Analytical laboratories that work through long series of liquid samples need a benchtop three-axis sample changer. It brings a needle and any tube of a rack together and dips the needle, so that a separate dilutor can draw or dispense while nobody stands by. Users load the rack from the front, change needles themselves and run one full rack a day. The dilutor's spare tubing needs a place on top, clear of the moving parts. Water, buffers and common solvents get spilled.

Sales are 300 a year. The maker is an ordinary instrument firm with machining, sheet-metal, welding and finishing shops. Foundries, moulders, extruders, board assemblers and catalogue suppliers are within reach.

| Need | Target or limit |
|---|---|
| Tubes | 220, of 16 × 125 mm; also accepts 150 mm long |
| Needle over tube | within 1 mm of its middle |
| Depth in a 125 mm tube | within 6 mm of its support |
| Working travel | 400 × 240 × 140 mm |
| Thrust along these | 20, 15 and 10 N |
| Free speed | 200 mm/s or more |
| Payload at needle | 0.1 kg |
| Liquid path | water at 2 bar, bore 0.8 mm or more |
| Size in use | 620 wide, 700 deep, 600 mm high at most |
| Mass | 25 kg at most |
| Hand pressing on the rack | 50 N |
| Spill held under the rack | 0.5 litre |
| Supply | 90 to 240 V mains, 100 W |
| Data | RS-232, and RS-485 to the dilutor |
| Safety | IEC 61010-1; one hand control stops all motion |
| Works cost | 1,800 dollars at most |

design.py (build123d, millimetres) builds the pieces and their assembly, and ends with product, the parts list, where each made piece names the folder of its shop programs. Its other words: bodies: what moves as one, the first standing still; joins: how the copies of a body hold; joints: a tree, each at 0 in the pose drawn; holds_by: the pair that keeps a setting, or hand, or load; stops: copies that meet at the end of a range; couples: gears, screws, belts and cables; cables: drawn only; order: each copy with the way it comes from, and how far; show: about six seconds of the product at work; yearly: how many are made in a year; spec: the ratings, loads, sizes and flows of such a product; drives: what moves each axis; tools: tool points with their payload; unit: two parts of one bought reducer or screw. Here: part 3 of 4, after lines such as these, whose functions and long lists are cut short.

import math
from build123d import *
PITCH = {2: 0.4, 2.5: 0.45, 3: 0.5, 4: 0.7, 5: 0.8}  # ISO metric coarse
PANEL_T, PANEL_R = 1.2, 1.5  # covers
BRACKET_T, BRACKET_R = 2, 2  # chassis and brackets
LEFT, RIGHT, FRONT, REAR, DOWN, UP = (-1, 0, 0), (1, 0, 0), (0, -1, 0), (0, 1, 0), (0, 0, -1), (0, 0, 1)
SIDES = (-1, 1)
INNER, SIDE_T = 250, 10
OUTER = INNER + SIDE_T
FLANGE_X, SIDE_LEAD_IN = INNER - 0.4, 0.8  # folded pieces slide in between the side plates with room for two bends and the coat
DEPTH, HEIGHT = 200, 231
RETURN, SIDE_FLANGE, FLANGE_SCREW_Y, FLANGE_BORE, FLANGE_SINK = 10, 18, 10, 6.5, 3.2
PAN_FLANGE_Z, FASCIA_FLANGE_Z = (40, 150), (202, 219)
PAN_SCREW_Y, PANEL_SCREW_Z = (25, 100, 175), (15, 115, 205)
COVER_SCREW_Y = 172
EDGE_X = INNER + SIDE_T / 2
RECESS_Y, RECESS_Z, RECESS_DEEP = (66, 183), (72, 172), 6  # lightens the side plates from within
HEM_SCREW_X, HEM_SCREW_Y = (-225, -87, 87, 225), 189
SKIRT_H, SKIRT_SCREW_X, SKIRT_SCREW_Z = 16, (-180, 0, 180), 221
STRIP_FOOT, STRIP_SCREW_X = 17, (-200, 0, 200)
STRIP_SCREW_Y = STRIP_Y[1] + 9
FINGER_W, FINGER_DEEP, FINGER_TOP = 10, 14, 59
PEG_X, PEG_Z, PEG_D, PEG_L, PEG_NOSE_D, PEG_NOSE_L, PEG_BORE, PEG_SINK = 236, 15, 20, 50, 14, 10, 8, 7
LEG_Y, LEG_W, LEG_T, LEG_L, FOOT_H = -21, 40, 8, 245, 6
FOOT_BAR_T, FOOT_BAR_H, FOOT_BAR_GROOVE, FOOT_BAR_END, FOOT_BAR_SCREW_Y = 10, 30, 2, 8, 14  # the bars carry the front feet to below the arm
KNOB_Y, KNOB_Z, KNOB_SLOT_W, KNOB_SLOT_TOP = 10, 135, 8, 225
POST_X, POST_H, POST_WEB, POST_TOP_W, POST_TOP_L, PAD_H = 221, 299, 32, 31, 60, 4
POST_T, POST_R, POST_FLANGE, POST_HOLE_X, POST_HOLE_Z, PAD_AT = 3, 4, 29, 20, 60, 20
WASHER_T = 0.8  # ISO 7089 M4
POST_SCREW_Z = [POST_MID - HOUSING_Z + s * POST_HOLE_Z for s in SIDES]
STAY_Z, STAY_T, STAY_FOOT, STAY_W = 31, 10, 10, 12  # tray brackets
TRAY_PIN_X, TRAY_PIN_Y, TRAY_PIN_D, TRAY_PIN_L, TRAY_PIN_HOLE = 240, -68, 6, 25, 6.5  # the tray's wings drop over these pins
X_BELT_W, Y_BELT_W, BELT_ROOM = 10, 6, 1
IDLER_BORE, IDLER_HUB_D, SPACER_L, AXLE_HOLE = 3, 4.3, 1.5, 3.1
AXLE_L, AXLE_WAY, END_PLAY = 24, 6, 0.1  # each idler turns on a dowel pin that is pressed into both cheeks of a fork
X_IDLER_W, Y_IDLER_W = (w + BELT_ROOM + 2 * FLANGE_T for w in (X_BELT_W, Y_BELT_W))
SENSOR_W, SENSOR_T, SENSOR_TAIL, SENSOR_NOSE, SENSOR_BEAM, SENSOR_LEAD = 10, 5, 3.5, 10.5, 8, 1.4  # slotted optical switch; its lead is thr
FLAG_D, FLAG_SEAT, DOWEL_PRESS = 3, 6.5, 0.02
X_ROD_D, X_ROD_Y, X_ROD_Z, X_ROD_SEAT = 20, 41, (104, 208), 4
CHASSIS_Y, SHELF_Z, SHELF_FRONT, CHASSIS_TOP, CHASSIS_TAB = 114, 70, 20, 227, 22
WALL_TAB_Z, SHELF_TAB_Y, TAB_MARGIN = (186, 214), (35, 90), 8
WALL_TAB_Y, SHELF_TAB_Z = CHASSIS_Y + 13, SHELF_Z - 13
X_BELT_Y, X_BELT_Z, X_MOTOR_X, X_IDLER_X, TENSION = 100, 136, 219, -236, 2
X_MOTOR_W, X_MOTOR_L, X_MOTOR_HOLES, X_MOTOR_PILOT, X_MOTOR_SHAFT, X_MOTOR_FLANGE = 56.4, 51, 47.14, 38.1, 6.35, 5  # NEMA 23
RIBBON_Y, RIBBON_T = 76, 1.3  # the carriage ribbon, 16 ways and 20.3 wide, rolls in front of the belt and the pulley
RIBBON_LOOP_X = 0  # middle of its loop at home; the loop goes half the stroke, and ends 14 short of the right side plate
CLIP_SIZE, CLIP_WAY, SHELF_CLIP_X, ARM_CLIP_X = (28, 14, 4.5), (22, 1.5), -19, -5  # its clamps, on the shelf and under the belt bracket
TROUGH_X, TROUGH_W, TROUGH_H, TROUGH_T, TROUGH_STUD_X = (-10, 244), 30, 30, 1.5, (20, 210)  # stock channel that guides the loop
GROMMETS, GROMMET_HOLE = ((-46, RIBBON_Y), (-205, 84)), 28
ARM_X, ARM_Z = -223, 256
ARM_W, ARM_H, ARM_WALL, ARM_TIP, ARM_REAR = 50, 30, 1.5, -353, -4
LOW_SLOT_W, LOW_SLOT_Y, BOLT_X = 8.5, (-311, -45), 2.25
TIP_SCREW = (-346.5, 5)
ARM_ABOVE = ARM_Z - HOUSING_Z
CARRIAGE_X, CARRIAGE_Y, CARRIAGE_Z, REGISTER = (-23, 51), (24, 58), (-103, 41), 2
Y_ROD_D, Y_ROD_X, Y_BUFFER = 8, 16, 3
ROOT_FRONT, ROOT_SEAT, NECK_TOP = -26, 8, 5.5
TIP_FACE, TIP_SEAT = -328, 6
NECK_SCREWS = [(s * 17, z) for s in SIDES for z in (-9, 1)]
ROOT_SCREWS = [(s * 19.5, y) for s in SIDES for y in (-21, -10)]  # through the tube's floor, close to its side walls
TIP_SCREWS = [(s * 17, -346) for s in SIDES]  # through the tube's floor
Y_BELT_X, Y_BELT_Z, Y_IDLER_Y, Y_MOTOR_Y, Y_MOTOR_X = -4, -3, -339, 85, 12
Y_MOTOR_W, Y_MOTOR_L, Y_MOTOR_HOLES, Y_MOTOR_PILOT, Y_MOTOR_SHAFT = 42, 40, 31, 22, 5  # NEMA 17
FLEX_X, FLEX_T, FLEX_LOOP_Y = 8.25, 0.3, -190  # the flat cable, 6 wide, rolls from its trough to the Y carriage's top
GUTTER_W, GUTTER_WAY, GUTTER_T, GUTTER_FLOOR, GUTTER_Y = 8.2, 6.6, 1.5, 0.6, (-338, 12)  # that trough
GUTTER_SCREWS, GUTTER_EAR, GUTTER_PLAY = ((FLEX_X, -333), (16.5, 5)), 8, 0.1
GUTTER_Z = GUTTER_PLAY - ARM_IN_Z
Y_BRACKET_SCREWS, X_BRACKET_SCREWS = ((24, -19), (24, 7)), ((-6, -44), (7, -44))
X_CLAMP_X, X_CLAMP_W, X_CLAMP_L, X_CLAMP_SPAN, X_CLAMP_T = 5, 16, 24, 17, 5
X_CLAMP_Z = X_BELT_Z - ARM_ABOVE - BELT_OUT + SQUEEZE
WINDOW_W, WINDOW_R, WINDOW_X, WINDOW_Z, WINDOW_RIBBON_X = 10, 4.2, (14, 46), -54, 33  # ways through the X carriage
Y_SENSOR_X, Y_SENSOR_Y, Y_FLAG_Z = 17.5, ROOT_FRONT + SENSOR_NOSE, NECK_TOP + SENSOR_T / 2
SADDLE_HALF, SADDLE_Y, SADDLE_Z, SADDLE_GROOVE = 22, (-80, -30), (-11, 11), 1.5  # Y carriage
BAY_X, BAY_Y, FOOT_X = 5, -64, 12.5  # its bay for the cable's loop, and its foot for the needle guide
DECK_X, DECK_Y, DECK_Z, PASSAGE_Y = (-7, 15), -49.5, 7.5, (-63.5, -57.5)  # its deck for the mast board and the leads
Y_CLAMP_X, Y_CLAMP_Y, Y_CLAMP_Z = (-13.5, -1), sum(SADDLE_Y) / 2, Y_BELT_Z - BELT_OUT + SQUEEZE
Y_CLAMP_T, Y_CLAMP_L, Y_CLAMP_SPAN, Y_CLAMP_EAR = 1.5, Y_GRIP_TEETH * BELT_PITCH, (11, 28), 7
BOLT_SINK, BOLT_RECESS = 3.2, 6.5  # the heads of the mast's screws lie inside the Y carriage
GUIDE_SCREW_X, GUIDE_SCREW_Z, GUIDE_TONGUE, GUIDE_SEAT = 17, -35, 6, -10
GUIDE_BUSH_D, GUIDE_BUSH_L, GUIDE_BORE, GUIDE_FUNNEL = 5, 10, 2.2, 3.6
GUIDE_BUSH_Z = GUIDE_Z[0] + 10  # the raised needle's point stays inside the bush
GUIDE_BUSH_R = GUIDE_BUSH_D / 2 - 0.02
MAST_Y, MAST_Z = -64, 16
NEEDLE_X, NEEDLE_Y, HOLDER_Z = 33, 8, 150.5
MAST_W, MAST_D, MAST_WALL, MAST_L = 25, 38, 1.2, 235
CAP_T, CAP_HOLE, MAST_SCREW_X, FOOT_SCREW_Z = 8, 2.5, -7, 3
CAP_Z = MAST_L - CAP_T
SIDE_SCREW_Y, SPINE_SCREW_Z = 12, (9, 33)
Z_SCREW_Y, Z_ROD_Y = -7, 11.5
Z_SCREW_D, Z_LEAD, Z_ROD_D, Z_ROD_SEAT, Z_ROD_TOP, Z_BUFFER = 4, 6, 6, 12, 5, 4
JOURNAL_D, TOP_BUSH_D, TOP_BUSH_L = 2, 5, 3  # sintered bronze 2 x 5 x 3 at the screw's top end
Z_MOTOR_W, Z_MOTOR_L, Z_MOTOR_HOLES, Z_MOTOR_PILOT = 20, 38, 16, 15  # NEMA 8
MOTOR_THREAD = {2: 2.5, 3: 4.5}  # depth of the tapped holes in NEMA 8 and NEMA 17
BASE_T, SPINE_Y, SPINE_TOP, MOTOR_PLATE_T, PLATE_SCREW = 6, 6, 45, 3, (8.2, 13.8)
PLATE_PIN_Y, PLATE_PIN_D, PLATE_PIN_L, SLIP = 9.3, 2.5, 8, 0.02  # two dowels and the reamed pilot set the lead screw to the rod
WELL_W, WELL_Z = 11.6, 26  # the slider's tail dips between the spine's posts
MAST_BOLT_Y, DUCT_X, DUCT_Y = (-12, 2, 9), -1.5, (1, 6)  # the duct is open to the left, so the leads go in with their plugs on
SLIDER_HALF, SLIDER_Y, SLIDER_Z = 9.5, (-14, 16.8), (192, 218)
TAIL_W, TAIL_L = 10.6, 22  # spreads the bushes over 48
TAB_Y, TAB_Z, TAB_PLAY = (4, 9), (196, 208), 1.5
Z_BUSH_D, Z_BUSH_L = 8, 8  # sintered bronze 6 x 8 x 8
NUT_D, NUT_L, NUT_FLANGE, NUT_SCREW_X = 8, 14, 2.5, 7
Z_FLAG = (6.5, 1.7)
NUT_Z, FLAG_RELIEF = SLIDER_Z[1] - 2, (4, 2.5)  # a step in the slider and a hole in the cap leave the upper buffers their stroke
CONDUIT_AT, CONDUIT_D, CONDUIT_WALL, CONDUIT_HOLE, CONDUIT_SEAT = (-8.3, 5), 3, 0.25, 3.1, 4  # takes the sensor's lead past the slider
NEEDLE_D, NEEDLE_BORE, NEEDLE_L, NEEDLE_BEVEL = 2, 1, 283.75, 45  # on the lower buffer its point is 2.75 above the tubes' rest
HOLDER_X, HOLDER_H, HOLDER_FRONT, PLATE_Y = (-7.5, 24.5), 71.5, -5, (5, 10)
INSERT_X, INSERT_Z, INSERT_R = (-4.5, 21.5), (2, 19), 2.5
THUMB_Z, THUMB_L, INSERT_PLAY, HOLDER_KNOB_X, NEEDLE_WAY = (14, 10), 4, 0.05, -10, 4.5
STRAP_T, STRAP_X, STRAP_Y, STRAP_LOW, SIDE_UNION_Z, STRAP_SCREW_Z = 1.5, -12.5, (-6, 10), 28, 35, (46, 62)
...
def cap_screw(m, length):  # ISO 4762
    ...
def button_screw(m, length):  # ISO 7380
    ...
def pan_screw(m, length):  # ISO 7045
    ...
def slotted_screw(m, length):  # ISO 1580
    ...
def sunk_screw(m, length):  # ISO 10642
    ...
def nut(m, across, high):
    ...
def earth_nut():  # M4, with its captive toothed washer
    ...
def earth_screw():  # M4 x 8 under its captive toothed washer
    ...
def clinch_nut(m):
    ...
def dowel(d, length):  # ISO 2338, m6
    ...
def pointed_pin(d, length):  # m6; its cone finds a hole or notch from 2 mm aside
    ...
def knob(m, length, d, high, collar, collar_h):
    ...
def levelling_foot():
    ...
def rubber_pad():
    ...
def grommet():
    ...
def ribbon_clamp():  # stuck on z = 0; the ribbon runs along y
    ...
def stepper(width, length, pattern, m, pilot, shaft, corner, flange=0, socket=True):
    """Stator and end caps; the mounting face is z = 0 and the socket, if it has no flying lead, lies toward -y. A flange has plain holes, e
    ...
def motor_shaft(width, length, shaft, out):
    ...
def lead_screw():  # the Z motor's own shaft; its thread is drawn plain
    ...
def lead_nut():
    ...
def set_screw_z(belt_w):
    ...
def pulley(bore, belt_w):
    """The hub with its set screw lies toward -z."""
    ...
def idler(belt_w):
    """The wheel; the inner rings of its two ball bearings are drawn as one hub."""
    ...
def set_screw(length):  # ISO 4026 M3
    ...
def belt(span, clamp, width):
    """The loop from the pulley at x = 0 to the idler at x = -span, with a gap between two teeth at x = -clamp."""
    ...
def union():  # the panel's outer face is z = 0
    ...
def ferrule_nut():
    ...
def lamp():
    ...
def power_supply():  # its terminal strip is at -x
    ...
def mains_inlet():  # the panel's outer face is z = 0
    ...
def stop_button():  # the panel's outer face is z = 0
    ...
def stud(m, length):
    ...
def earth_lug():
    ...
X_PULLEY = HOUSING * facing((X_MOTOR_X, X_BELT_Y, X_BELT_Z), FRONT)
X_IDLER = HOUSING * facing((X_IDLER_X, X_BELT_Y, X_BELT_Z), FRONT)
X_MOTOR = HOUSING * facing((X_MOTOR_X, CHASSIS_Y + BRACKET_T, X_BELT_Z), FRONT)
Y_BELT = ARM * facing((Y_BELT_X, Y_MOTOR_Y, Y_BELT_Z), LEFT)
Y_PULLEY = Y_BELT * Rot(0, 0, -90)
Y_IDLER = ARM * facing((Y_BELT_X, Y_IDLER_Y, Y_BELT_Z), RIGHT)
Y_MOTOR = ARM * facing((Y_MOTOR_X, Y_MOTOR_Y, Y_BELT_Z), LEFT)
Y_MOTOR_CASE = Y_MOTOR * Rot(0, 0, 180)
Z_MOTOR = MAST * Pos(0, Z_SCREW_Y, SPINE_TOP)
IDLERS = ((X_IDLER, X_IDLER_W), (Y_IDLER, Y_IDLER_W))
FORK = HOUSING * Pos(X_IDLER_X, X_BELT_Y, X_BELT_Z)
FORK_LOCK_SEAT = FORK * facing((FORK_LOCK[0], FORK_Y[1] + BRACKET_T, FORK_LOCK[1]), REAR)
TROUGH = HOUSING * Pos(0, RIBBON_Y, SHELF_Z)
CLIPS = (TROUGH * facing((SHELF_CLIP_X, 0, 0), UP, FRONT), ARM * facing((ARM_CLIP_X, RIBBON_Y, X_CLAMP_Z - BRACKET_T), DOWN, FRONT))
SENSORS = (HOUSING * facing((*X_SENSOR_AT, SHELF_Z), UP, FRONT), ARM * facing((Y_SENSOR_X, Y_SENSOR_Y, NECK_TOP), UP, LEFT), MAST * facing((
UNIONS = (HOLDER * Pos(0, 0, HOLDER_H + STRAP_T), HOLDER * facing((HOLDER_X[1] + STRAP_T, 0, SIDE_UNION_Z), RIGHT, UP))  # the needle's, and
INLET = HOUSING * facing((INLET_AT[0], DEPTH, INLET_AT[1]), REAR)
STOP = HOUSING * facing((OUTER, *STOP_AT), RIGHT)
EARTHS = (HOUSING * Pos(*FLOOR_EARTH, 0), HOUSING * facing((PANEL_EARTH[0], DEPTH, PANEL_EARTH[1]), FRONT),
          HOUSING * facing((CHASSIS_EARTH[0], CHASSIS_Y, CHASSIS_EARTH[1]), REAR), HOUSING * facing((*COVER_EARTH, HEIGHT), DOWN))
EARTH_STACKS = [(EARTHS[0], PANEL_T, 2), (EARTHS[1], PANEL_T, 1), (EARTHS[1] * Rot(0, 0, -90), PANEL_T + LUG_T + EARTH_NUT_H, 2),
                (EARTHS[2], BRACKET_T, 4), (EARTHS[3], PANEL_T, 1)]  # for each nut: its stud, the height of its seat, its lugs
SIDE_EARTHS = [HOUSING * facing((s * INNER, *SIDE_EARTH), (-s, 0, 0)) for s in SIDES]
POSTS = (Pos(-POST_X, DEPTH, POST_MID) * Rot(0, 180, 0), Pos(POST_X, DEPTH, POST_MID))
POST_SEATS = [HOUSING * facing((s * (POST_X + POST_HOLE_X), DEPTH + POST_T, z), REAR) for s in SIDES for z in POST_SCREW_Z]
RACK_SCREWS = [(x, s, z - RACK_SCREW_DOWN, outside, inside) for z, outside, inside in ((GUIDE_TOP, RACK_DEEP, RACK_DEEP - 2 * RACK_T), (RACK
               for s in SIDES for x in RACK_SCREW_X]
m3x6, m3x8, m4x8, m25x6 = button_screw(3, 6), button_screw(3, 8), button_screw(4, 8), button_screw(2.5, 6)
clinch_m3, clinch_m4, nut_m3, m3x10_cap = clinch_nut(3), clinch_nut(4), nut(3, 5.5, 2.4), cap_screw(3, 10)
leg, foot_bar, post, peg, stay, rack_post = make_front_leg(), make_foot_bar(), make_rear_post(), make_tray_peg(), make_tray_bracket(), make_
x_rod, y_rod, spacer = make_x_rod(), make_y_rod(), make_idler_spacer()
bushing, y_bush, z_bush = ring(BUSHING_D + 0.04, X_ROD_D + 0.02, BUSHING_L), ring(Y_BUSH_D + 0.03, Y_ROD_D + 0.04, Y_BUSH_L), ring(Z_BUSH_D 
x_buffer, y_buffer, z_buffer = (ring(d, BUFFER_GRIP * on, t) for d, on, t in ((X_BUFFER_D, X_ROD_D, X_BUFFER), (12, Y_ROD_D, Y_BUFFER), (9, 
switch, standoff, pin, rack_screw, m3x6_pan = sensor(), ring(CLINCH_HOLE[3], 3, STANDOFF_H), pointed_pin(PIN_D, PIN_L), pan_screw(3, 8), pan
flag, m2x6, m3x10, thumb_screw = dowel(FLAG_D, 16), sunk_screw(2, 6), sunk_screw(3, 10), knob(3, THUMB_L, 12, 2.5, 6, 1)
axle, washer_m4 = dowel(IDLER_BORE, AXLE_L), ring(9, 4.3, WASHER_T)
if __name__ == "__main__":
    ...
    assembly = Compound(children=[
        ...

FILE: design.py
        *[HOUSING * facing((s * PEG_X, PANEL_T, PEG_Z), REAR) * clinch_m4 for s in SIDES],  # Peg nut
        *[HOUSING * Pos(x, HEM_SCREW_Y, PANEL_T) * clinch_m3 for x in HEM_SCREW_X],  # Floor nut
        *[HOUSING * facing((x, STRIP_SCREW_Y, HEIGHT - PANEL_T), DOWN) * clinch_m3 for x in STRIP_SCREW_X],  # Strip nut
        *[HOUSING * facing((x, DEPTH - PANEL_T, SKIRT_SCREW_Z), FRONT) * clinch_m3 for x in SKIRT_SCREW_X],  # Skirt nut
        *[HOUSING * facing((s * (POST_X + POST_HOLE_X), DEPTH - PANEL_T, z), FRONT) * clinch_m4 for s in SIDES for z in POST_SCREW_Z],  # Post nut
        *[HOUSING * facing((x, -FINGER_DEEP, z), FRONT) * cap_screw(3, 20) for x, z in BAR_NUTS],  # Bar holder screw
        *[HOUSING * facing((s * PEG_X, PEG_SINK - PEG_L, PEG_Z), FRONT) * cap_screw(4, 50) for s in SIDES],  # Peg screw
        *[HOUSING * facing((s * EDGE_X, y, 0), DOWN) * m4x8 for s in SIDES for y in PAN_SCREW_Y],  # Floor screw
        *[HOUSING * facing((s * (FLANGE_X - PANEL_T), FLANGE_SCREW_Y, z), (-s, 0, 0)) * clinch_m3 for s in SIDES for z in PAN_FLANGE_Z],  # Wall flange nut
        *[HOUSING * facing((s * (OUTER - FLANGE_SINK), FLANGE_SCREW_Y, z), (s, 0, 0)) * m3x10_cap for s in SIDES for z in PAN_FLANGE_Z],  # Wall screw
        *[HOUSING * facing((s * (FLANGE_X - PANEL_T), FLANGE_SCREW_Y, z), (-s, 0, 0)) * clinch_m3 for s in SIDES for z in FASCIA_FLANGE_Z],  # Fascia nut
        *[HOUSING * facing((s * (OUTER - FLANGE_SINK), FLANGE_SCREW_Y, z), (s, 0, 0)) * m3x10_cap for s in SIDES for z in FASCIA_FLANGE_Z],  # Fascia screw
        *[HOUSING * facing((s * (FLANGE_X - BRACKET_T), y, z), (-s, 0, 0)) * m4x8 for s in SIDES for y, z in [(WALL_TAB_Y, z) for z in WALL_TAB_Z] + [(y, SHELF_TAB_Z) for y in SHELF_TAB_Y]],  # Chassis screw
        *[HOUSING * facing((s * EDGE_X, DEPTH, z), REAR) * m4x8 for s in SIDES for z in PANEL_SCREW_Z],  # Panel screw
        *[HOUSING * facing((x, HEM_SCREW_Y, -PANEL_T), DOWN) * m3x6 for x in HEM_SCREW_X],  # Hem screw
        *[HOUSING * Pos(s * EDGE_X, COVER_SCREW_Y, HEIGHT) * m4x8 for s in SIDES],  # Cover screw
        *[HOUSING * facing((x, DEPTH + PANEL_T, SKIRT_SCREW_Z), REAR) * m3x6 for x in SKIRT_SCREW_X],  # Skirt screw
        *[HOUSING * Pos(x, STRIP_SCREW_Y, HEIGHT + PANEL_T) * m3x6 for x in STRIP_SCREW_X],  # Strip screw
        # legs
        *[Pos(s * OUTER, LEG_Y, FOOT_H) * Rot(0, 0, 90 - 90 * s) * leg for s in SIDES],  # Front leg
        *[HOUSING * facing((s * INNER, LEG_Y - KNOB_Y, KNOB_Z), (-s, 0, 0)) * knob(5, 10, 14, 6, 12, 5) for s in SIDES],  # Leg knob
        *[Pos(s * (OUTER + LEG_T), LEG_Y, FOOT_H + FOOT_BAR_H / 2) * Rot(0, 90 - 90 * s, 0) * foot_bar for s in SIDES],  # Foot bar
        *[facing((s * (OUTER + LEG_T + FOOT_BAR_T - FOOT_BAR_GROOVE), LEG_Y + k * FOOT_BAR_SCREW_Y, FOOT_H + FOOT_BAR_H / 2), (s, 0, 0)) * button_screw(4, 16) for s in SIDES for k in SIDES],  # Foot bar screw
        *[facing((s * (OUTER + LEG_T - FOOT_BAR_GROOVE + FOOT_BAR_T / 2), ARM_TIP, FOOT_H), DOWN) * levelling_foot() for s in SIDES],  # Levelling foot
        *[place * post for place in POSTS],  # Rear post
        *[place * washer_m4 for place in POST_SEATS],  # Post washer
        *[place * Pos(0, 0, WASHER_T) * m4x8 for place in POST_SEATS],  # Post screw
        *[Pos(s * (POST_X + PAD_AT), DEPTH + PAD_AT, PAD_H) * rubber_pad() for s in SIDES],  # Rubber foot
        *[Pos(s * OUTER, LEG_Y, STAY_Z) * Rot(0, 90 - 90 * s, 0) * stay for s in SIDES],  # Tray bracket
        *[Pos(s * TRAY_PIN_X, TRAY_PIN_Y, STAY_Z - STAY_T / 2) * pointed_pin(TRAY_PIN_D, TRAY_PIN_L) for s in SIDES],  # Tray pin
        *[facing((s * (OUTER - STAY_FOOT), LEG_Y + k * KNOB_Y, STAY_Z), (-s, 0, 0)) * button_screw(4, 16) for s in SIDES for k in SIDES],  # Tray bracket screw
        # electrics
        HOUSING * Pos(*PSU_AT, PANEL_T) * power_supply(),  # Power supply-1
        *[HOUSING * facing((*p, 0), DOWN) * m3x6 for p in PSU_SCREWS],  # Supply screw
        INLET * mains_inlet(),  # Mains inlet-1
        *[INLET * Pos(s * INLET_SCREWS / 2, 0, 3) * rack_screw for s in SIDES],  # Inlet screw
        *[INLET * Pos(s * INLET_SCREWS / 2, 0, -PANEL_T - 2.4) * nut_m3 for s in SIDES],  # Inlet nut
        STOP * stop_button(),  # Stop button-1
        STOP * Pos(0, 0, RECESS_DEEP - SIDE_T - 3) * nut(STOP_D, 19, 3),  # Stop button nut-1
        *[place * stud(4, STUD_L) for place in EARTHS],  # Earth stud
        *[place * Pos(0, 0, t + LUG_T * k) * Rot(0, 0, -90 * k) * earth_lug() for place, t, lugs in EARTH_STACKS for k in range(lugs)],  # Earth lug
        *[place * Pos(0, 0, t + LUG_T * lugs) * earth_nut() for place, t, lugs in EARTH_STACKS],  # Earth nut
        *[place * earth_lug() for place in SIDE_EARTHS],  # Side earth lug
        *[place * Pos(0, 0, LUG_T) * earth_screw() for place in SIDE_EARTHS],  # Earth screw
        *[HOUSING * Pos(*p, 0) * standoff for p in STANDOFFS],  # Standoff
        HOUSING * Pos(*CPU_AT, STANDOFF_H) * make_processor_board(),  # Processor board-1
        HOUSING * Pos(*DRIVER_AT, STANDOFF_H) * make_driver_board(),  # Driver board-1
        *[HOUSING * Pos(*p, BOARD_TOP) * m3x6_pan for p in STANDOFFS],  # Board screw
        *[HOUSING * Pos(*p, SHELF_Z - BRACKET_T) * grommet() for p in GROMMETS],  # Grommet
        *[place * ribbon_clamp() for place in CLIPS],  # Ribbon clamp
        TROUGH * make_ribbon_trough(),  # Ribbon trough-1
        *[TROUGH * facing((x, 0, TROUGH_T), DOWN) * stud(3, 10) for x in TROUGH_STUD_X],  # Trough stud
        *[TROUGH * facing((x, 0, -BRACKET_T), DOWN) * nut(3, 5.5, 4) for x in TROUGH_STUD_X],  # Trough nut
        *[place * switch for place in SENSORS],  # Home sensor
        *[place * Pos(0, 0, SENSOR_T) * pan_screw(2.5, 10) for place in SENSORS[:2]],  # Sensor screw
        SENSORS[2] * Pos(0, 0, SENSOR_T) * pan_screw(2.5, 8),  # Z sensor screw-1
        HOUSING * facing((*X_SENSOR_AT, SHELF_Z - BRACKET_T), DOWN) * clinch_nut(2.5),  # Sensor nut-1
        LINK * make_carriage_board(),  # Carriage board-1
        LINK * Pos(*LAMP_AT, BOARD_T) * lamp(),  # Lamp-1
        *[LINK * Pos(*p, -LINK_GAP) * ring(6, 3.2, LINK_GAP) for p in LINK_HOLES],  # Board spacer
        *[LINK * Pos(*p, BOARD_T) * button_screw(3, 12) for p in LINK_HOLES],  # Carriage board screw
        # X axis
        *[HOUSING * facing((-X_ROD_L / 2, X_ROD_Y, z), RIGHT) * x_rod for z in X_ROD_Z],  # X rod
        *[HOUSING * facing((s * OUTER, X_ROD_Y, z), (s, 0, 0)) * sunk_screw(5, 16) for s in SIDES for z in X_ROD_Z],  # Rod screw
        *[HOUSING * facing((s * INNER, X_ROD_Y, X_ROD_Z[0]), (-s, 0, 0)) * x_buffer for s in SIDES],  # X buffer
        X_MOTOR * stepper(X_MOTOR_W, X_MOTOR_L, X_MOTOR_HOLES, 4, X_MOTOR_PILOT, X_MOTOR_SHAFT, 2, X_MOTOR_FLANGE),  # X motor-1
        X_MOTOR * motor_shaft(X_MOTOR_W, X_MOTOR_L, X_MOTOR_SHAFT, 21),  # X motor shaft-1
        *[X_MOTOR * Pos(u, v, BRACKET_T) * clinch_m4 for u, v in square(X_MOTOR_HOLES)],  # X motor nut
        *[X_MOTOR * facing((u, v, -X_MOTOR_FLANGE), DOWN) * cap_screw(4, 10) for u, v in square(X_MOTOR_HOLES)],  # X motor screw
        X_PULLEY * pulley(X_MOTOR_SHAFT, X_BELT_W),  # X pulley-1

        *[place * facing((shaft / 2 + 4.5, 0, set_screw_z(w)), RIGHT) * set_screw(5) for place, shaft, w in ((X_PULLEY, X_MOTOR_SHAFT, X_BELT_W), (Y_PULLEY, Y_MOTOR_SHAFT, Y_BELT_W))],  # Pulley set screw
        X_PULLEY * belt(X_MOTOR_X - X_IDLER_X, X_MOTOR_X - ARM_X - X_CLAMP_X, X_BELT_W),  # X belt-1
        X_IDLER * idler(X_BELT_W),  # X idler-1
        X_IDLER * ring(IDLER_HUB_D, IDLER_BORE, X_IDLER_W, -X_IDLER_W / 2),  # X idler hub-1
        *[place * Pos(0, 0, z) * spacer for place, w in IDLERS for z in (-w / 2 - SPACER_L, w / 2)],  # Idler spacer
        FORK * make_idler_fork(),  # Idler fork-1
        X_IDLER * Pos(0, 0, -AXLE_L / 2) * axle,  # X idler axle-1
        HOUSING * facing((-OUTER, X_BELT_Y, X_BELT_Z), LEFT) * cap_screw(4, 14),  # Tension screw-1
        FORK_LOCK_SEAT * washer_m4,  # Idler washer-1
        FORK_LOCK_SEAT * Pos(0, 0, WASHER_T) * m4x8,  # Fork screw-1
        ARM * make_x_carriage(),  # X carriage-1
        *[ARM * facing((x, X_ROD_Y, X_ROD_Z[k] - ARM_ABOVE), way) * bushing for x, k, way in ((CARRIAGE_X[0], 0, RIGHT), (CARRIAGE_X[0], 1, RIGHT), (CARRIAGE_X[1], 0, LEFT))],  # Ball bushing
        ARM * facing((0, X_ROD_Y, CARRIAGE_Z[0] + FLAG_SEAT), DOWN) * flag,  # X flag-1
        ARM * make_belt_bracket(),  # Belt bracket-1
        *[ARM * facing((x, CARRIAGE_Y[1] + BRACKET_T, z), REAR) * m3x8 for x, z in X_BRACKET_SCREWS + Y_BRACKET_SCREWS],  # Bracket screw
        ARM * Pos(X_CLAMP_X, X_BELT_Y, X_CLAMP_Z) * make_x_belt_clamp(),  # X belt clamp-1
        *[ARM * Pos(X_CLAMP_X, X_BELT_Y + s * X_CLAMP_SPAN / 2, X_CLAMP_Z + X_CLAMP_T) * m3x8 for s in SIDES],  # X clamp screw
        # arm and Y axis
        ARM * make_arm_root(),  # Arm root-1
        *[ARM * facing((x, CARRIAGE_Y[1] - 5, z), REAR) * cap_screw(4, 35) for x, z in NECK_SCREWS],  # Arm screw
        ARM * make_arm_tube(),  # Arm tube-1
        *[ARM * facing((x, y, -ARM_H / 2), DOWN) * m3x6 for x, y in ROOT_SCREWS + TIP_SCREWS],  # Tube screw
        ARM * make_arm_tip(),  # Arm tip-1
        ARM * facing((ARM_W / 2, *TIP_SCREW), RIGHT) * sunk_screw(2, 8),  # Tip screw-1
        ARM * Pos(0, 0, GUTTER_Z) * make_cable_trough(),  # Cable trough-1
        *[ARM * facing((*p, GUTTER_Z), DOWN) * m2x6 for p in GUTTER_SCREWS],  # Trough screw
        *[ARM * facing((s * Y_ROD_X, ROOT_FRONT + ROOT_SEAT, 0), FRONT) * y_rod for s in SIDES],  # Y rod
        *[ARM * facing((-Y_ROD_X, y, 0), way) * y_buffer for y, way in ((ROOT_FRONT, FRONT), (TIP_FACE, REAR))],  # Y buffer
        Y_IDLER * idler(Y_BELT_W),  # Y idler-1
        Y_IDLER * ring(IDLER_HUB_D, IDLER_BORE, Y_IDLER_W, -Y_IDLER_W / 2),  # Y idler hub-1
        Y_IDLER * Pos(0, 0, -AXLE_L / 2) * axle,  # Y idler axle-1
        ARM * make_motor_bracket(),  # Motor bracket-1
        Y_MOTOR_CASE * stepper(Y_MOTOR_W, Y_MOTOR_L, Y_MOTOR_HOLES, 3, Y_MOTOR_PILOT, Y_MOTOR_SHAFT, 4),  # Y motor-1
        Y_MOTOR * Rot(0, 0, -90) * motor_shaft(Y_MOTOR_W, Y_MOTOR_L, Y_MOTOR_SHAFT, 22),  # Y motor shaft-1
        *[Y_MOTOR * Pos(u, v, BRACKET_T) * m3x6 for u, v in square(Y_MOTOR_HOLES)],  # Y motor screw
        Y_PULLEY * pulley(Y_MOTOR_SHAFT, Y_BELT_W),  # Y pulley-1
        Y_BELT * belt(Y_MOTOR_Y - Y_IDLER_Y, Y_MOTOR_Y - Y_CLAMP_Y, Y_BELT_W),  # Y belt-1
        ARM * make_y_carriage(),  # Y carriage-1
        *[ARM * facing((x, SADDLE_Y[k], 0), (REAR, FRONT)[k]) * y_bush for x, k in ((-Y_ROD_X, 0), (-Y_ROD_X, 1), (Y_ROD_X, 1))],  # Y bush
        ARM * facing((Y_SENSOR_X, SADDLE_Y[1] - FLAG_SEAT, Y_FLAG_Z), REAR) * dowel(FLAG_D, 14),  # Y flag-1
        ARM * Pos(0, Y_CLAMP_Y, Y_CLAMP_Z - Y_CLAMP_T) * make_y_belt_clamp(),  # Y belt clamp-1
        *[ARM * facing((x, Y_CLAMP_Y + y, Y_CLAMP_Z - Y_CLAMP_T), DOWN) * m2x6 for x, y in Y_CLAMP_SCREWS],  # Y clamp screw
        MAST_BOARD * make_mast_board(),  # Mast board-1
        *[MAST_BOARD * Pos(*p, BOARD_T) * pan_screw(2, 6) for p in MAST_BOARD_HOLES],  # Mast board screw
        ARM * Pos(0, MAST_Y + NEEDLE_Y, 0) * make_needle_guide(),  # Needle guide-1
        ARM * Pos(NEEDLE_X, MAST_Y + NEEDLE_Y, GUIDE_BUSH_Z) * make_guide_bush(),  # Guide bush-1
        ARM * facing((NEEDLE_X, MAST_Y + NEEDLE_Y + GUIDE_BUSH_R + 3, GUIDE_BUSH_Z + GUIDE_BUSH_L / 2), REAR) * set_screw(3),  # Guide set screw-1
        *[ARM * facing((BOLT_X, MAST_Y + y, Y_CLAMP_Z + BOLT_SINK), DOWN) * cap_screw(3, 25) for y in MAST_BOLT_Y],  # Mast screw
        ARM * facing((GUIDE_SCREW_X, MAST_Y + NEEDLE_Y, GUIDE_SCREW_Z), DOWN) * cap_screw(3, 30),  # Guide screw-1
        # mast and Z axis
        MAST * make_mast_base(),  # Mast base-1
        MAST * make_mast_tube(),  # Mast tube-1
        MAST * Pos(0, 0, CAP_Z) * make_mast_cap(),  # Mast cap-1
        *[MAST * facing((MAST_SCREW_X, -MAST_D / 2, z), FRONT) * slotted_screw(2.5, 6) for z in (FOOT_SCREW_Z, CAP_SCREW_Z)],  # Mast face screw
        *[MAST * facing((-MAST_W / 2, SIDE_SCREW_Y, z), LEFT) * m25x6 for z in (CAP_SCREW_Z, *SPINE_SCREW_Z)],  # Mast back screw
        MAST * Pos(0, 0, SPINE_TOP) * make_motor_plate(),  # Motor plate-1
        *[MAST * Pos(*p, SPINE_TOP + MOTOR_PLATE_T) * cap_screw(2.5, 8) for p in PLATE_SCREWS],  # Motor plate screw
        *[MAST * Pos(*p, SPINE_TOP + MOTOR_PLATE_T - PLATE_PIN_L) * dowel(PLATE_PIN_D, PLATE_PIN_L) for p in PLATE_PINS],  # Motor plate pin
        MAST * Pos(*CONDUIT_AT, SPINE_TOP) * Rot(0, 0, -45) * make_lead_conduit(),  # Lead conduit-1
        Z_MOTOR * stepper(Z_MOTOR_W, Z_MOTOR_L, Z_MOTOR_HOLES, 2, Z_MOTOR_PILOT - SLIP, Z_SCREW_D, 0.8, socket=False),  # Z motor-1
        Z_MOTOR * lead_screw(),  # Lead screw-1
        MAST * Pos(0, Z_SCREW_Y, CAP_Z) * ring(TOP_BUSH_D + 0.03, JOURNAL_D + 0.04, TOP_BUSH_L),  # Screw bush-1
        *[Z_MOTOR * Pos(u, v, MOTOR_PLATE_T) * cap_screw(2, 5) for u, v in square(Z_MOTOR_HOLES)],  # Z motor screw
        MAST * Pos(0, Z_ROD_Y, WELL_Z - Z_ROD_SEAT) * make_z_rod(),  # Z rod-1
        *[MAST * Pos(0, Z_ROD_Y, z) * z_buffer for z in (WELL_Z, CAP_Z - 2 * Z_BUFFER, CAP_Z - Z_BUFFER)],  # Z buffer
        MAST * Pos(0, 0, SLIDER_Z[0]) * make_z_slider(),  # Z slider-1
        *[MAST * Pos(0, Z_ROD_Y, z) * z_bush for z in (SLIDER_Z[0] - TAIL_L, SLIDER_Z[1] - Z_BUSH_L)],  # Z bush
        MAST * Pos(0, Z_SCREW_Y, NUT_Z) * lead_nut(),  # Lead nut-1
        *[MAST * Pos(s * NUT_SCREW_X, Z_SCREW_Y, NUT_Z + NUT_FLANGE) * cap_screw(2, 8) for s in SIDES],  # Lead nut screw
        MAST * Pos(*Z_FLAG, NUT_Z - FLAG_SEAT) * flag,  # Z flag-1
        # needle holder
        HOLDER * make_holder(),  # Holder-1
        HOLDER * facing((HOLDER_KNOB_X, TAB_Y[0] - NEEDLE_Y, sum(SEAT_Z) / 2), FRONT) * knob(4, 12, 12.5, 4, 7, 1.5),  # Holder knob-1
        HOLDER * make_holder_insert(),  # Holder insert-1
        HOLDER * facing((INSERT_X[0] + INSERT_PLAY - THUMB_L, 0, THUMB_Z[0]), LEFT) * thumb_screw,  # Thumb screw-1
        HOLDER * facing((INSERT_X[1] - INSERT_PLAY + THUMB_L, 0, THUMB_Z[1]), RIGHT) * thumb_screw,  # Thumb screw-2
        HOLDER * make_union_bracket(),  # Union bracket-1
        *[HOLDER * facing((HOLDER_X[1] + STRAP_T, PLATE_MID, z), RIGHT) * pan_screw(2, 5) for z in STRAP_SCREW_Z],  # Union bracket screw
        *[place * union() for place in UNIONS],  # Union
        *[place * Pos(0, 0, -STRAP_T - 2.7) * nut(5, 8, 2.7) for place in UNIONS],  # Union nut
        *[place * Pos(0, 0, -UNION_STEM) * ferrule_nut() for place in UNIONS],  # Ferrule nut
        UNIONS[0] * Pos(0, 0, -UNION_SEAT) * make_needle(),  # Needle-1
        UNIONS[1] * facing((0, 0, -UNION_SEAT), DOWN) * dowel(NEEDLE_D, 10),  # Blanking pin-1
        # tray and rack
        TRAY * make_tray(),  # Tray-1
        TRAY * Pos(0, -TRAY_HALF, 0) * make_tray_rail(-1),  # Front tray rail-1
        TRAY * Pos(0, TRAY_HALF, 0) * make_tray_rail(1),  # Rear tray rail-1
        TRAY * make_tray_ledge(),  # Tray ledge-1
        *[TRAY * facing((*p, 0), DOWN) * m3x10 for p in RAIL_SCREWS],  # Rail screw
        *[TRAY * Pos(RACK_X + x, s * PIN_Y, LEDGE_Z - PIN_SEAT) * pin for s in SIDES for x in PIN_X[s]],  # Locating pin
        RACK * make_rack_body(),  # Rack body-1
        RACK * make_rack_rest(),  # Rack rest-1
        *[RACK * facing((x, RACK_DEEP - 2 * RACK_T, REST_SCREW_Z), FRONT) * clinch_m3 for x in RACK_SCREW_X],  # Rest nut
        *[RACK * facing((x, RACK_DEEP, REST_SCREW_Z), REAR) * m3x6_pan for x in RACK_SCREW_X],  # Rest screw
        RACK * Pos(0, 0, GUIDE_TOP) * make_rack_guide(),  # Rack guide-1
        RACK * Pos(0, 0, RACK_H) * make_rack_top(),  # Rack top-1
        *[RACK * Pos(x, RACK_POST_Y, RACK_T) * rack_post for x in RACK_POST_X],  # Rack post
        *[RACK * Pos(x, RACK_POST_Y, RACK_H) * m2x6 for x in RACK_POST_X],  # Rack top screw
        *[RACK * facing((x, RACK_POST_Y, 0), DOWN) * m2x6 for x in RACK_POST_X],  # Rack floor screw
        *[RACK * facing((x, s * outside, z), (0, s, 0)) * rack_screw for x, s, z, outside, _ in RACK_SCREWS],  # Rack screw
        *[RACK * facing((x, s * inside, z), (0, -s, 0)) * nut_m3 for x, s, z, _, inside in RACK_SCREWS],  # Rack nut
    ])


# ================================================================ the product
BEIGE, BLACK, PALE, SATIN = "#d6d1be paint", "#17171a anodised aluminium", "#d3d4d0 paint", "#dededa anodised aluminium"
ALLOY, SHEET_ALLOY, PROFILE, STEEL, SHAFT, STAINLESS = "aluminium 6061-T6", "aluminium 5052-H32", "aluminium 6063-T6", "steel DC01", "hardened shaft steel", "stainless steel 303"
EARTH_WIRE = "#7fb520 plastic"
X_UNIT = "stepper motor NEMA 23, 1.8 deg, 0.55 N m, 1.5 A, 24 V"
Y_UNIT = "stepper motor NEMA 17, 1.8 deg, 0.4 N m, 1 A, 24 V"
Z_UNIT = "stepper motor NEMA 8, 0.04 N m, 0.6 A, 24 V, with lead screw 4 x 6, nut and flying lead"
X_IDLER_UNIT, Y_IDLER_UNIT = (f"toothed idler T2.5, 16 teeth, for a belt {w} wide, on two ball bearings, bore 3" for w in (X_BELT_W, Y_BELT_W))


def made(material, finish, *names):
    return {name: {"folder": name.lower().replace(" ", "_"), "material": material, "finish": finish} for name in names}


def standard(size, *names, **more):
    return {name: {"bought": size, **more} for name in names}


def bought(what, material, finish, grams, **more):
    return {"bought": what, "material": material, "finish": finish, "grams": grams, **more}


def thread(male, m, start, end, fine=None):
    return {"male": male, "d": m, "pitch": fine or PITCH[m], "from": list(start), "to": list(end)}


def motor_threads(pattern, m):
    return [thread(False, m, (u, v, 0), (u, v, -MOTOR_THREAD[m])) for u, v in square(pattern)]


def each(name, last, first=1):
    return [f"{name}-{k}" for k in range(first, last + 1)]


def put(copies, way=None, travel=20):
    step = {"put": [copies] if isinstance(copies, str) else copies}
    return step | {"from": list(way), "travel": travel} if way else step


def both_sides(name, count, inward, travel=20):
    """The left copies, then the right ones."""
    ways = (RIGHT, LEFT) if inward else (LEFT, RIGHT)
    return [put(each(name, count // 2), ways[0], travel), put(each(name, count, count // 2 + 1), ways[1], travel)]


def group(name, steps, way=None, travel=20):
    return [{"group": name, "steps": steps}, put("@" + name, way, travel)]


def placed(steps):
    """The copies that these steps put, in their groups too."""
    return [copy for step in steps for copy in (placed(step["steps"]) if "group" in step else step["put"]) if not copy.startswith("@")]


def earth_steps(k, back, out):
    """Earth stud k, then each of its nuts over that nut's lugs."""
    steps = [put(f"Earth stud-{k}", back)]
    for n in {1: [1], 2: [2, 3], 3: [4], 4: [5]}[k]:
        last = sum(lugs for *_, lugs in EARTH_STACKS[:n])
        steps += [*[put(lug, out) for lug in each("Earth lug", last, last - EARTH_STACKS[n - 1][2] + 1)], put(f"Earth nut-{n}", out)]
    return steps


def earth_lead(*routes):
    return cable(2.4, EARTH_WIRE, *[route("frame", *r) for r in routes])


def over_tube(block_number, column, row):
    """The X and Y settings that put the needle over a tube; rows count from the rear."""
    x = RACK_X + BLOCK_X[block_number] + (column - (COLUMNS - 1) / 2) * COLUMN_PITCH
    y = TRAY_Y - (row - (ROWS - 1) / 2) * ROW_PITCH
    return {"x": x - ARM_X - NEEDLE_X, "y": MAST_Y + NEEDLE_Y - y}


def where(place, *point):
    return [round(v, 2) for v in (place * Pos(*point)).position]


def route(body, place, *points):
    return [[body, where(place, *p)] for p in points]


def cable(d, finish, *routes, cores=1):
    """Each point takes the direction from the point before it to the one after."""
    points = [p for r in routes for p in r]
    ways = [(Vector(*points[min(k + 1, len(points) - 1)][1]) - Vector(*points[max(k - 1, 0)][1])).normalized() for k in range(len(points))]
    return {"d": d, "cores": cores, "finish": finish, "through": [[*p, [round(v, 3) for v in w]] for p, w in zip(points, ways)]}


def clipped(body, place):
    """Straight through a ribbon clamp."""
    return route(body, place, *[(0, y, CLIP_SIZE[2] / 2) for y in (-11, -7, 7, 11)])


def plug(board, plugs, name, rise=0):
    return board[0] + plugs[name][0], board[1] + plugs[name][1], BOARD_TOP + rise


def terminal(k, rise=0):
    """The supply's screw terminals, from the rear: L, N, earth, 0 V, 24 V."""
    return PSU_AT[0] - PSU_SIZE[0] / 2 + 8, PSU_AT[1] + 30 - 12 * k, PANEL_T + 18 + rise


def inlet_tab(k, out=0):
    return INLET_AT[0] + 12 - 12 * k, DEPTH - INLET_BODY[2] - out, INLET_AT[1]


def half_turn(low, high):
    """Points of a cable's loop from one height up to another: how far each stands out, and its height."""
    r = (high - low) / 2
    return [(r * math.sin(a), low + r * (1 - math.cos(a))) for a in map(math.radians, range(0, 181, 30))]


def carriage_ribbon():
    """From the driver board through the shelf to the fixed clamp, round its rolling loop, and through the moving clamp, which lies in the same line.
    Behind that it turns up round the belt bracket, and is folded once to pass through the X carriage."""
    floor, under = CLIP_SIZE[2] / 2, X_CLAMP_Z - BRACKET_T - CLIP_SIZE[2] / 2
    x, turn = WINDOW_RIBBON_X, ARM_CLIP_X - 11
    return cable(RIBBON_T, "#8a5a50 plastic",
                 route("frame", HOUSING, plug(DRIVER_AT, DRIVER_PLUGS, "carriage"), plug(DRIVER_AT, DRIVER_PLUGS, "carriage", 22), (-38, 92, 44), (*GROMMETS[0], SHELF_Z - 12), (*GROMMETS[0], SHELF_Z - 1), (GROMMETS[0][0] + 8, RIBBON_Y, SHELF_Z + 5)),
                 clipped("frame", CLIPS[0]), route("frame", TROUGH, *[(RIBBON_LOOP_X + out, 0, z) for out, z in half_turn(floor, ARM_ABOVE + under - SHELF_Z)]),
                 clipped("arm", CLIPS[1]), route("arm", ARM, *[(turn - out, RIBBON_Y, z) for out, z in half_turn(under, under + 8)[2::2]]),
                 route("arm", ARM, (X_CLAMP_X, RIBBON_Y, WINDOW_Z + 1), (x - 6, RIBBON_Y, WINDOW_Z), (x, RIBBON_Y - 6, WINDOW_Z), (x, 54, WINDOW_Z), (x, 24, WINDOW_Z), (36, 14, -51), (LINK_AT[0], 11.5, -42)),
                 route("arm", LINK, (*LINK_PLUGS["ribbon"], BOARD_T + 7)), cores=16)


def mast_flex():
    """The high-flex flat cable, 11 ways at 0.5, between the sockets of carriage board and mast board.
    It is folded once under the arm's neck, taped in its trough as far as it never lifts, and taped on the Y carriage."""
    floor, top = GUTTER_Z + GUTTER_FLOOR + FLEX_T / 2, SADDLE_Z[1] + FLEX_T / 2
    (u, v), board = LINK_PLUGS["mast"], CARRIAGE_Y[0] - LINK_GAP - BOARD_T - 1
    loop, fold = [(FLEX_X, FLEX_LOOP_Y - out, z) for out, z in half_turn(floor, top)], LINK_AT[1] + v
    return cable(FLEX_T, "#b5651d plastic", route("arm", LINK, (u - 2, v, BOARD_T + 1), (u - 8, v, BOARD_T + 1)),
                 route("arm", ARM, (FLEX_X + 3, board, fold), (FLEX_X, board, fold + 2), (FLEX_X, board - 2, floor), *[(FLEX_X, y, floor) for y in (10, 0, ROOT_FRONT, FLEX_LOOP_Y + 10)], *loop, (FLEX_X, FLEX_LOOP_Y + 10, top)),
                 route("mast", ARM, *[(FLEX_X, y, top) for y in (SADDLE_Y[0], BAY_Y, DECK_Y - 2)]), route("mast", MAST_BOARD, (MAST_PLUGS["flex"][0], MAST_PLUGS["flex"][1] - 2, BOARD_T + 1)), cores=11)


def mast_lead(d, colour, cores, socket, y, *start):
    """From inside the mast, down its duct at y and across the Y carriage's deck to a socket of the mast board."""
    (u, v), x, duct, deck = MAST_PLUGS[socket], MAST_BOARD_AT[0] + MAST_PLUGS[socket][0], DUCT_X - 2, DECK_Z + 1
    return cable(d, colour, route("mast", MAST, *start, (duct, y, 1), (duct, y, -3)),
                 route("mast", ARM, (duct - 1, MAST_Y + y, deck + 1), (duct - 4, MAST_Y + y, deck), (x, MAST_Y + y + 2, deck + 0.5), (x, DECK_Y - 3, deck + 2)),
                 route("mast", MAST_BOARD, (u, v - 2, BOARD_T + 1.5)), cores=cores)


order = [
    put("Left side plate-1"), put("Side earth lug-1", RIGHT), put("Earth screw-1", RIGHT), put(each("X rod", 2), RIGHT), put(each("Rod screw", 2), LEFT), put("X buffer-1", RIGHT, 520),
    *group("x carriage", [
        put("X carriage-1"), put(each("Ball bushing", 2), LEFT, 35), put("Ball bushing-3", RIGHT, 35), put("X flag-1", DOWN),
        *group("root", [put("Arm root-1"), put("Home sensor-2", UP), put("Sensor screw-2", UP)], FRONT),
        put(each("Arm screw", 4), REAR, 40), put(["Belt bracket-1", "Motor bracket-1"], REAR), put(each("Bracket screw", 4), REAR),
        put("Ribbon clamp-2", DOWN), put(["Y motor-1", "Y motor shaft-1"], RIGHT, 40), put(each("Y motor screw", 4), LEFT),
        put(each("Board spacer", 2), FRONT), *group("carriage board", [put("Carriage board-1"), put("Lamp-1", FRONT)], FRONT), put(each("Carriage board screw", 2), FRONT)], RIGHT, 520),
    put("X buffer-2", RIGHT), *group("right side", [put("Right side plate-1"), put("Side earth lug-2", LEFT), put("Earth screw-2", LEFT)], RIGHT), put(each("Rod screw", 4, 3), RIGHT),
    *group("chassis", [
        put("Chassis-1"), put("Sensor nut-1", DOWN), put(each("X motor nut", 4), FRONT), *earth_steps(3, FRONT, REAR),
        put(each("Grommet", 2) + ["Ribbon clamp-1", "Home sensor-1"], UP), put("Sensor screw-1", UP),
        put(["X motor-1", "X motor shaft-1"], REAR, 30), put(each("X motor screw", 4), REAR, 60), put("X pulley-1", FRONT, 25), put("Pulley set screw-1", RIGHT),
        *group("ribbon trough", [put("Ribbon trough-1"), put(each("Trough stud", 2), UP, 35)], UP), put(each("Trough nut", 2), DOWN)], DOWN, 240),
    *both_sides("Chassis screw", 8, True),
    {"group": "idler", "steps": [put("Idler fork-1"), put(each("Idler spacer", 2), RIGHT), put(["X idler-1", "X idler hub-1"], RIGHT), put("X idler axle-1", FRONT, 30)]},
    {"put": ["@idler"], "path": [[0, 0, 2], [100, 0, 0], [0, 0, 120]]}, put("Tension screw-1", LEFT), put("Idler washer-1", REAR), put("Fork screw-1", REAR),
    {"put": ["X belt-1"], "in_place": "wound"},
    {"put": ["X belt clamp-1"], "path": [[0, 0, 2], [70, 0, 0], [0, -25, 0], [0, 0, 120]]}, put(each("X clamp screw", 2), UP, 100),
    {"put": ["Y pulley-1"], "path": [[-17.5, 0, 0], [0, 0, 60]]}, put("Pulley set screw-2", UP), put("Stop button-1", RIGHT, 30), put("Stop button nut-1", LEFT, 30),
    # The Y axis is built, belted and plugged in the open; the arm's tube then slides over it and sets the tip, and the belt is tensioned last.
    put(each("Y rod", 2), FRONT), put("Y buffer-1", FRONT, 320),
    *group("y carriage", [
        put("Y carriage-1"), put("Y bush-1", FRONT), put(each("Y bush", 3, 2) + ["Y flag-1"], REAR), put("Mast board-1", UP), put(each("Mast board screw", 2), UP)], FRONT, 320),
    put("Y buffer-2", FRONT),
    *group("arm tip", [put("Arm tip-1"), put("Idler spacer-3", REAR), put(["Y idler-1", "Y idler hub-1"], REAR), put("Idler spacer-4", REAR), put("Y idler axle-1", RIGHT, 45)], FRONT, 30),
    {"put": ["Y belt-1"], "in_place": "threaded"}, put("Y belt clamp-1", DOWN), put(each("Y clamp screw", 4), DOWN),
    *group("mast", [
        put("Mast base-1"), put(each("Motor plate pin", 2), UP), put("Z rod-1", UP, 35), put("Z buffer-1", UP, 210),
        *group("z motor", [put(["Z motor-1", "Lead screw-1"]), put("Motor plate-1", UP, 200), put(each("Z motor screw", 4), UP)], UP, 240), put(each("Motor plate screw", 2), UP), put("Lead conduit-1", UP),
        *group("slider", [put("Z slider-1"), put("Z bush-1", DOWN), put("Z bush-2", UP), put("Lead nut-1", UP), put(each("Lead nut screw", 2), UP), put("Z flag-1", UP)], UP, 70),
        put("Z buffer-2", UP), put("Z buffer-3", UP),
        *group("mast cap", [put("Mast cap-1"), put("Screw bush-1", DOWN), put("Home sensor-3", DOWN), put("Z sensor screw-1", DOWN)], UP),
        put("Mast tube-1", UP, 240), put(each("Mast face screw", 2), FRONT), put(each("Mast back screw", 3), LEFT)], UP),
    put(each("Mast screw", 3), DOWN, 35), put("Cable trough-1", DOWN), put(each("Trough screw", 2), DOWN), put("Arm tube-1", FRONT, 375), put(each("Tube screw", 6), DOWN), put("Tip screw-1", RIGHT),
    *group("floor pan", [
        put("Floor pan-1"), put(each("Wall nut", 4) + each("Peg nut", 2), REAR), *both_sides("Wall flange nut", 4, True, 5), put(each("Floor nut", 4), UP), put(each("Standoff", 8), DOWN),
        *earth_steps(1, DOWN, UP), put("Power supply-1", UP), put(each("Supply screw", 4), DOWN),
        put(["Processor board-1", "Driver board-1"], UP), put(each("Board screw", 8), UP)], DOWN, 170),
    put(each("Floor screw", 6), DOWN), *both_sides("Wall screw", 4, False),
    *group("fascia", [put("Fascia-1"), *both_sides("Fascia nut", 4, True, 5)], UP, 50), *both_sides("Fascia screw", 4, False),
    *group("guide", [put("Needle guide-1"), put("Guide bush-1", DOWN, 25), put("Guide set screw-1", REAR)], DOWN), put("Guide screw-1", DOWN, 60),
    *group("holder", [put("Holder-1"), put("Holder insert-1", FRONT), put("Thumb screw-2", RIGHT), put("Thumb screw-1", LEFT)], RIGHT), put("Holder knob-1", FRONT),
    put("Needle-1", UP, 300), put("Ferrule nut-1", UP),
    *group("unions", [put("Union bracket-1"), put("Union-1", UP), put("Union nut-1", DOWN), put("Union-2", RIGHT), put("Union nut-2", LEFT, 12), put("Ferrule nut-2", LEFT, 5), put("Blanking pin-1", LEFT, 9)], UP, 50),
    put(each("Union bracket screw", 2), RIGHT),
    *group("rear panel", [
        put("Rear panel-1"), put(each("Skirt nut", 3) + each("Post nut", 4), FRONT), *earth_steps(2, REAR, FRONT),
        put("Mains inlet-1", REAR, 50), put(each("Inlet screw", 2), REAR), put(each("Inlet nut", 2), FRONT)], REAR, 60),
    put(each("Panel screw", 6), REAR), put(each("Hem screw", 4), DOWN),
    *group("cover", [put("Top cover-1"), put(each("Strip nut", 3), DOWN), *earth_steps(4, UP, DOWN), put("Raised strip-1", UP), put(each("Strip screw", 3), UP)], UP),
    put(each("Cover screw", 2), UP), put(each("Skirt screw", 3), REAR),

    put(["Left bar holder-1", "Right bar holder-1", *each("Tray peg", 2)], FRONT), put(each("Bar holder screw", 4), FRONT, 25), put(each("Peg screw", 2), FRONT, 55),
    *both_sides("Front leg", 2, False), *both_sides("Leg knob", 2, True), *both_sides("Foot bar", 2, False), *both_sides("Foot bar screw", 4, False), put(each("Levelling foot", 2), DOWN),
    *[step for k, way in ((1, RIGHT), (2, LEFT)) for step in group(f"tray bracket {k}", [put(f"Tray bracket-{k}"), put(f"Tray pin-{k}", UP)], way)], *both_sides("Tray bracket screw", 4, True),
    put(each("Rear post", 2), REAR), put(each("Post washer", 4), REAR), put(each("Post screw", 4), REAR), put(each("Rubber foot", 2), DOWN),
    {"group": "tray", "steps": [put("Tray-1"), put(["Front tray rail-1", "Rear tray rail-1"], UP, 45), put(each("Rail screw", 8), DOWN), put("Tray ledge-1", UP, 45), put(each("Locating pin", 10), UP)]},
    {"put": ["@tray"], "path": [[0, 0, 15], [0, -40, 0]]},
    *group("rack", [
        put("Rack body-1"), put(each("Rack post", 3), UP), put(each("Rack floor screw", 3), DOWN),
        *group("rest", [put("Rack rest-1"), put(each("Rest nut", 3), FRONT)], UP, 160), put(each("Rest screw", 3), REAR), put("Rack guide-1", UP, 80),
        put(each("Rack screw", 3), FRONT), put(each("Rack screw", 6, 4), REAR), put(each("Rack nut", 3), REAR), put(each("Rack nut", 6, 4), FRONT),
        put("Rack top-1", UP), put(each("Rack top screw", 3), UP),
        put(each("Rack screw", 9, 7), FRONT), put(each("Rack screw", 12, 10), REAR), put(each("Rack nut", 9, 7), REAR), put(each("Rack nut", 12, 10), FRONT)], UP, 10),
]

bodies = {
    "stand": [*each("Front leg", 2), *each("Leg knob", 2), *each("Levelling foot", 2), *each("Rear post", 2), *each("Rubber foot", 2),
              *each("Foot bar", 2), *each("Foot bar screw", 4),
              *each("Tray bracket", 2), *each("Tray pin", 2), *each("Tray bracket screw", 4),
              "Tray-1", "Front tray rail-1", "Rear tray rail-1", "Tray ledge-1", *each("Rail screw", 8), *each("Locating pin", 10),
              "Rack body-1", "Rack rest-1", "Rack guide-1", "Rack top-1", *each("Rest nut", 3), *each("Rest screw", 3), *each("Rack post", 3),
              *each("Rack top screw", 3), *each("Rack floor screw", 3), *each("Rack screw", 12), *each("Rack nut", 12)],
    "arm": ["X carriage-1", *each("Ball bushing", 3), "X flag-1", "Belt bracket-1", *each("Bracket screw", 4), "X belt clamp-1", *each("X clamp screw", 2), "Carriage board-1", "Lamp-1",
            *each("Board spacer", 2), *each("Carriage board screw", 2), "Arm root-1", *each("Arm screw", 4), "Arm tube-1", *each("Tube screw", 6), "Arm tip-1", "Tip screw-1",
            "Cable trough-1", *each("Trough screw", 2),
            *each("Y rod", 2), *each("Y buffer", 2), "Y idler axle-1", *each("Idler spacer", 4, 3), "Y idler hub-1", "Motor bracket-1", "Y motor-1", *each("Y motor screw", 4),
            "Y belt-1", "Home sensor-2", "Sensor screw-2", "Ribbon clamp-2"],
    "mast": ["Y carriage-1", *each("Y bush", 3), "Y flag-1", "Y belt clamp-1", *each("Y clamp screw", 4), "Mast board-1", *each("Mast board screw", 2),
             "Needle guide-1", "Guide bush-1", "Guide set screw-1", "Guide screw-1", *each("Mast screw", 3),
             "Mast base-1", "Mast tube-1", "Mast cap-1", *each("Mast face screw", 2), *each("Mast back screw", 3), "Motor plate-1", *each("Motor plate screw", 2), "Z motor-1",
             *each("Z motor screw", 4), *each("Motor plate pin", 2), "Lead conduit-1", "Z rod-1", *each("Z buffer", 3), "Screw bush-1", "Home sensor-3", "Z sensor screw-1"],
    "needle": ["Z slider-1", *each("Z bush", 2), "Lead nut-1", *each("Lead nut screw", 2), "Z flag-1", "Holder-1", "Holder knob-1", "Holder insert-1", *each("Thumb screw", 2),
               "Union bracket-1", *each("Union bracket screw", 2), *each("Union", 2), *each("Union nut", 2), *each("Ferrule nut", 2), "Needle-1", "Blanking pin-1"],
    "x rotor": ["X motor shaft-1", "X pulley-1", "Pulley set screw-1"],
    "y rotor": ["Y motor shaft-1", "Y pulley-1", "Pulley set screw-2"],
    "z rotor": ["Lead screw-1"],
    "x idler": ["X idler-1"],
    "y idler": ["Y idler-1"],
}
bodies["frame"] = [copy for copy in placed(order) if not any(copy in body for body in bodies.values())]  # the housing and all that is fixed in it

product = {
    "name": "Benchtop three-axis sample changer",
    "yearly": 300,
    "pieces": {
        **made(ALLOY, BLACK, "Left side plate", "Right side plate", "Left bar holder", "Right bar holder", "Tray peg", "Front leg", "Foot bar", "Tray bracket", "X carriage", "X belt clamp", "Idler fork",
               "Arm root", "Arm tip", "Cable trough", "Y carriage", "Needle guide", "Mast base", "Mast cap", "Z slider", "Holder"),
        **made(ALLOY, "aluminium", "Motor plate"),
        **made(ALLOY, PALE, "Front tray rail", "Rear tray rail", "Tray ledge"),
        **made(STEEL, BEIGE, "Floor pan", "Fascia", "Top cover", "Raised strip", "Rear panel"),
        **made(SHEET_ALLOY, "#45474c paint", "Rear post"),
        **made(STEEL, "blackened steel", "Belt bracket", "Motor bracket", "Y belt clamp"),
        **made(SHEET_ALLOY, BLACK, "Chassis"),
        **made(SHEET_ALLOY, PALE, "Tray"),
        **made(SHEET_ALLOY, SATIN, "Rack body", "Rack rest", "Rack guide", "Rack top"),
        **made(PROFILE, BLACK, "Arm tube", "Mast tube", "Ribbon trough"),
        **made(SHAFT, "steel", "X rod", "Y rod", "Z rod"),
        **made(STAINLESS, "stainless steel", "Rack post", "Idler spacer"),
        **made("stainless steel 304", "stainless steel", "Union bracket", "Lead conduit"),
        **made("stainless steel 316", "stainless steel", "Needle"),
        **made("acetal (POM)", "white plastic", "Holder insert", "Guide bush"),
        **made("FR4", "green plastic", "Processor board", "Driver board", "Mast board"),
        **made("FR4", "black plastic", "Carriage board"),
        **standard("CLINCH M3", "Wall nut", "Wall flange nut", "Fascia nut", "Floor nut", "Strip nut", "Skirt nut", "Rest nut"),
        **standard("CLINCH M4", "Peg nut", "Post nut", "X motor nut"),
        **standard("CLINCH M2.5", "Sensor nut"),
        **standard("STANDOFF M3x8", "Standoff"),
        **standard("STUD M3x10", "Trough stud"),
        **standard("STUD M4x15", "Earth stud"),
        **standard("ISO4032 M3", "Inlet nut", "Rack nut", finish="stainless steel"),
        **standard("ISO4035 M5", "Union nut", finish="stainless steel"),
        **standard("ISO10511 M3", "Trough nut"),
        **standard("ISO7089 M4", "Idler washer", "Post washer"),
        **standard("ISO7380 M2.5x6", "Mast back screw", finish="blackened steel"),
        **standard("ISO7380 M3x6", "Hem screw", "Skirt screw", "Strip screw", "Supply screw", "Tube screw", "Y motor screw", finish="blackened steel"),
        **standard("ISO7380 M3x8", "Bracket screw", "X clamp screw", finish="blackened steel"),
        **standard("ISO7380 M3x12", "Carriage board screw", finish="blackened steel"),
        **standard("ISO7380 M4x8", "Floor screw", "Chassis screw", "Panel screw", "Cover screw", "Post screw", "Fork screw", finish="blackened steel"),
        **standard("ISO7380 M4x16", "Tray bracket screw", "Foot bar screw", finish="stainless steel"),
        **standard("ISO4762 M2x5", "Z motor screw"),
        **standard("ISO4762 M2x8", "Lead nut screw"),
        **standard("ISO4762 M2.5x8", "Motor plate screw"),
        **standard("ISO4762 M3x10", "Wall screw", "Fascia screw", finish="blackened steel"),
        **standard("ISO4762 M3x20", "Bar holder screw", finish="blackened steel"),
        **standard("ISO4762 M3x25", "Mast screw"),
        **standard("ISO4762 M3x30", "Guide screw", finish="blackened steel"),
        **standard("ISO4762 M4x10", "X motor screw"),
        **standard("ISO4762 M4x14", "Tension screw", finish="blackened steel"),
        **standard("ISO4762 M4x35", "Arm screw"),
        **standard("ISO4762 M4x50", "Peg screw", finish="blackened steel"),
        **standard("ISO7045 M2x5", "Union bracket screw", finish="stainless steel"),
        **standard("ISO7045 M2x6", "Mast board screw"),
        **standard("ISO7045 M2.5x8", "Z sensor screw"),
        **standard("ISO7045 M2.5x10", "Sensor screw"),
        **standard("ISO7045 M3x6", "Board screw", "Rest screw", finish="stainless steel"),
        **standard("ISO7045 M3x8", "Inlet screw", "Rack screw", finish="stainless steel"),
        **standard("ISO10642 M2x6", "Rack top screw", "Rack floor screw", "Y clamp screw", "Trough screw", finish="stainless steel"),
        **standard("ISO10642 M2x8", "Tip screw", finish="blackened steel"),
        **standard("ISO10642 M3x10", "Rail screw", finish="stainless steel"),
        **standard("ISO10642 M5x16", "Rod screw", finish="blackened steel"),
        **standard("ISO4026 M3x3", "Guide set screw"),
        **standard("ISO4026 M3x5", "Pulley set screw"),  # on the shafts' flats, with threadlocker
        **standard("ISO2338 2x10", "Blanking pin", finish="stainless steel"),  # shuts the spare union
        **standard("ISO2338 2.5x8", "Motor plate pin"),
        **standard("ISO2338 3x14", "Y flag"),
        **standard("ISO2338 3x16", "X flag", "Z flag"),
        **standard("ISO2338 3x24", "X idler axle", "Y idler axle"),
        **standard("FOOT 20x4", "Rubber foot"),
        **standard("LED 5", "Lamp", finish="#a8f020 plastic"),
        "Mast face screw": bought("slotted pan head screw ISO 1580 M2.5 x 6", "steel", "blackened steel", 0.4, threads=[thread(True, 2.5, (0, 0, 0), (0, 0, -6))]),
        "Earth nut": bought("nut M4 with captive toothed washer", "steel", "zinc steel", 1, threads=[thread(False, 4, (0, 0, EARTH_NUT_H), (0, 0, 0))]),
        "Earth screw": bought("socket cap screw M4 x 8 with captive toothed washer", "steel", "zinc steel", 2, threads=[thread(True, 4, (0, 0, 0), (0, 0, -8))]),
        "Locating pin": bought("cone-pointed dowel pin 4 m6 x 16", "stainless steel", "stainless steel", 1.3),
        "Tray pin": bought("cone-pointed dowel pin 6 m6 x 25", "stainless steel", "stainless steel", 5),
        "X motor": bought(X_UNIT, "steel", "black paint", 480),
        "X motor shaft": bought(X_UNIT, "steel", "blackened steel", 170),
        "Y motor": bought(Y_UNIT, "steel", "black paint", 210, threads=motor_threads(Y_MOTOR_HOLES, 3)),
        "Y motor shaft": bought(Y_UNIT, "steel", "steel", 70),
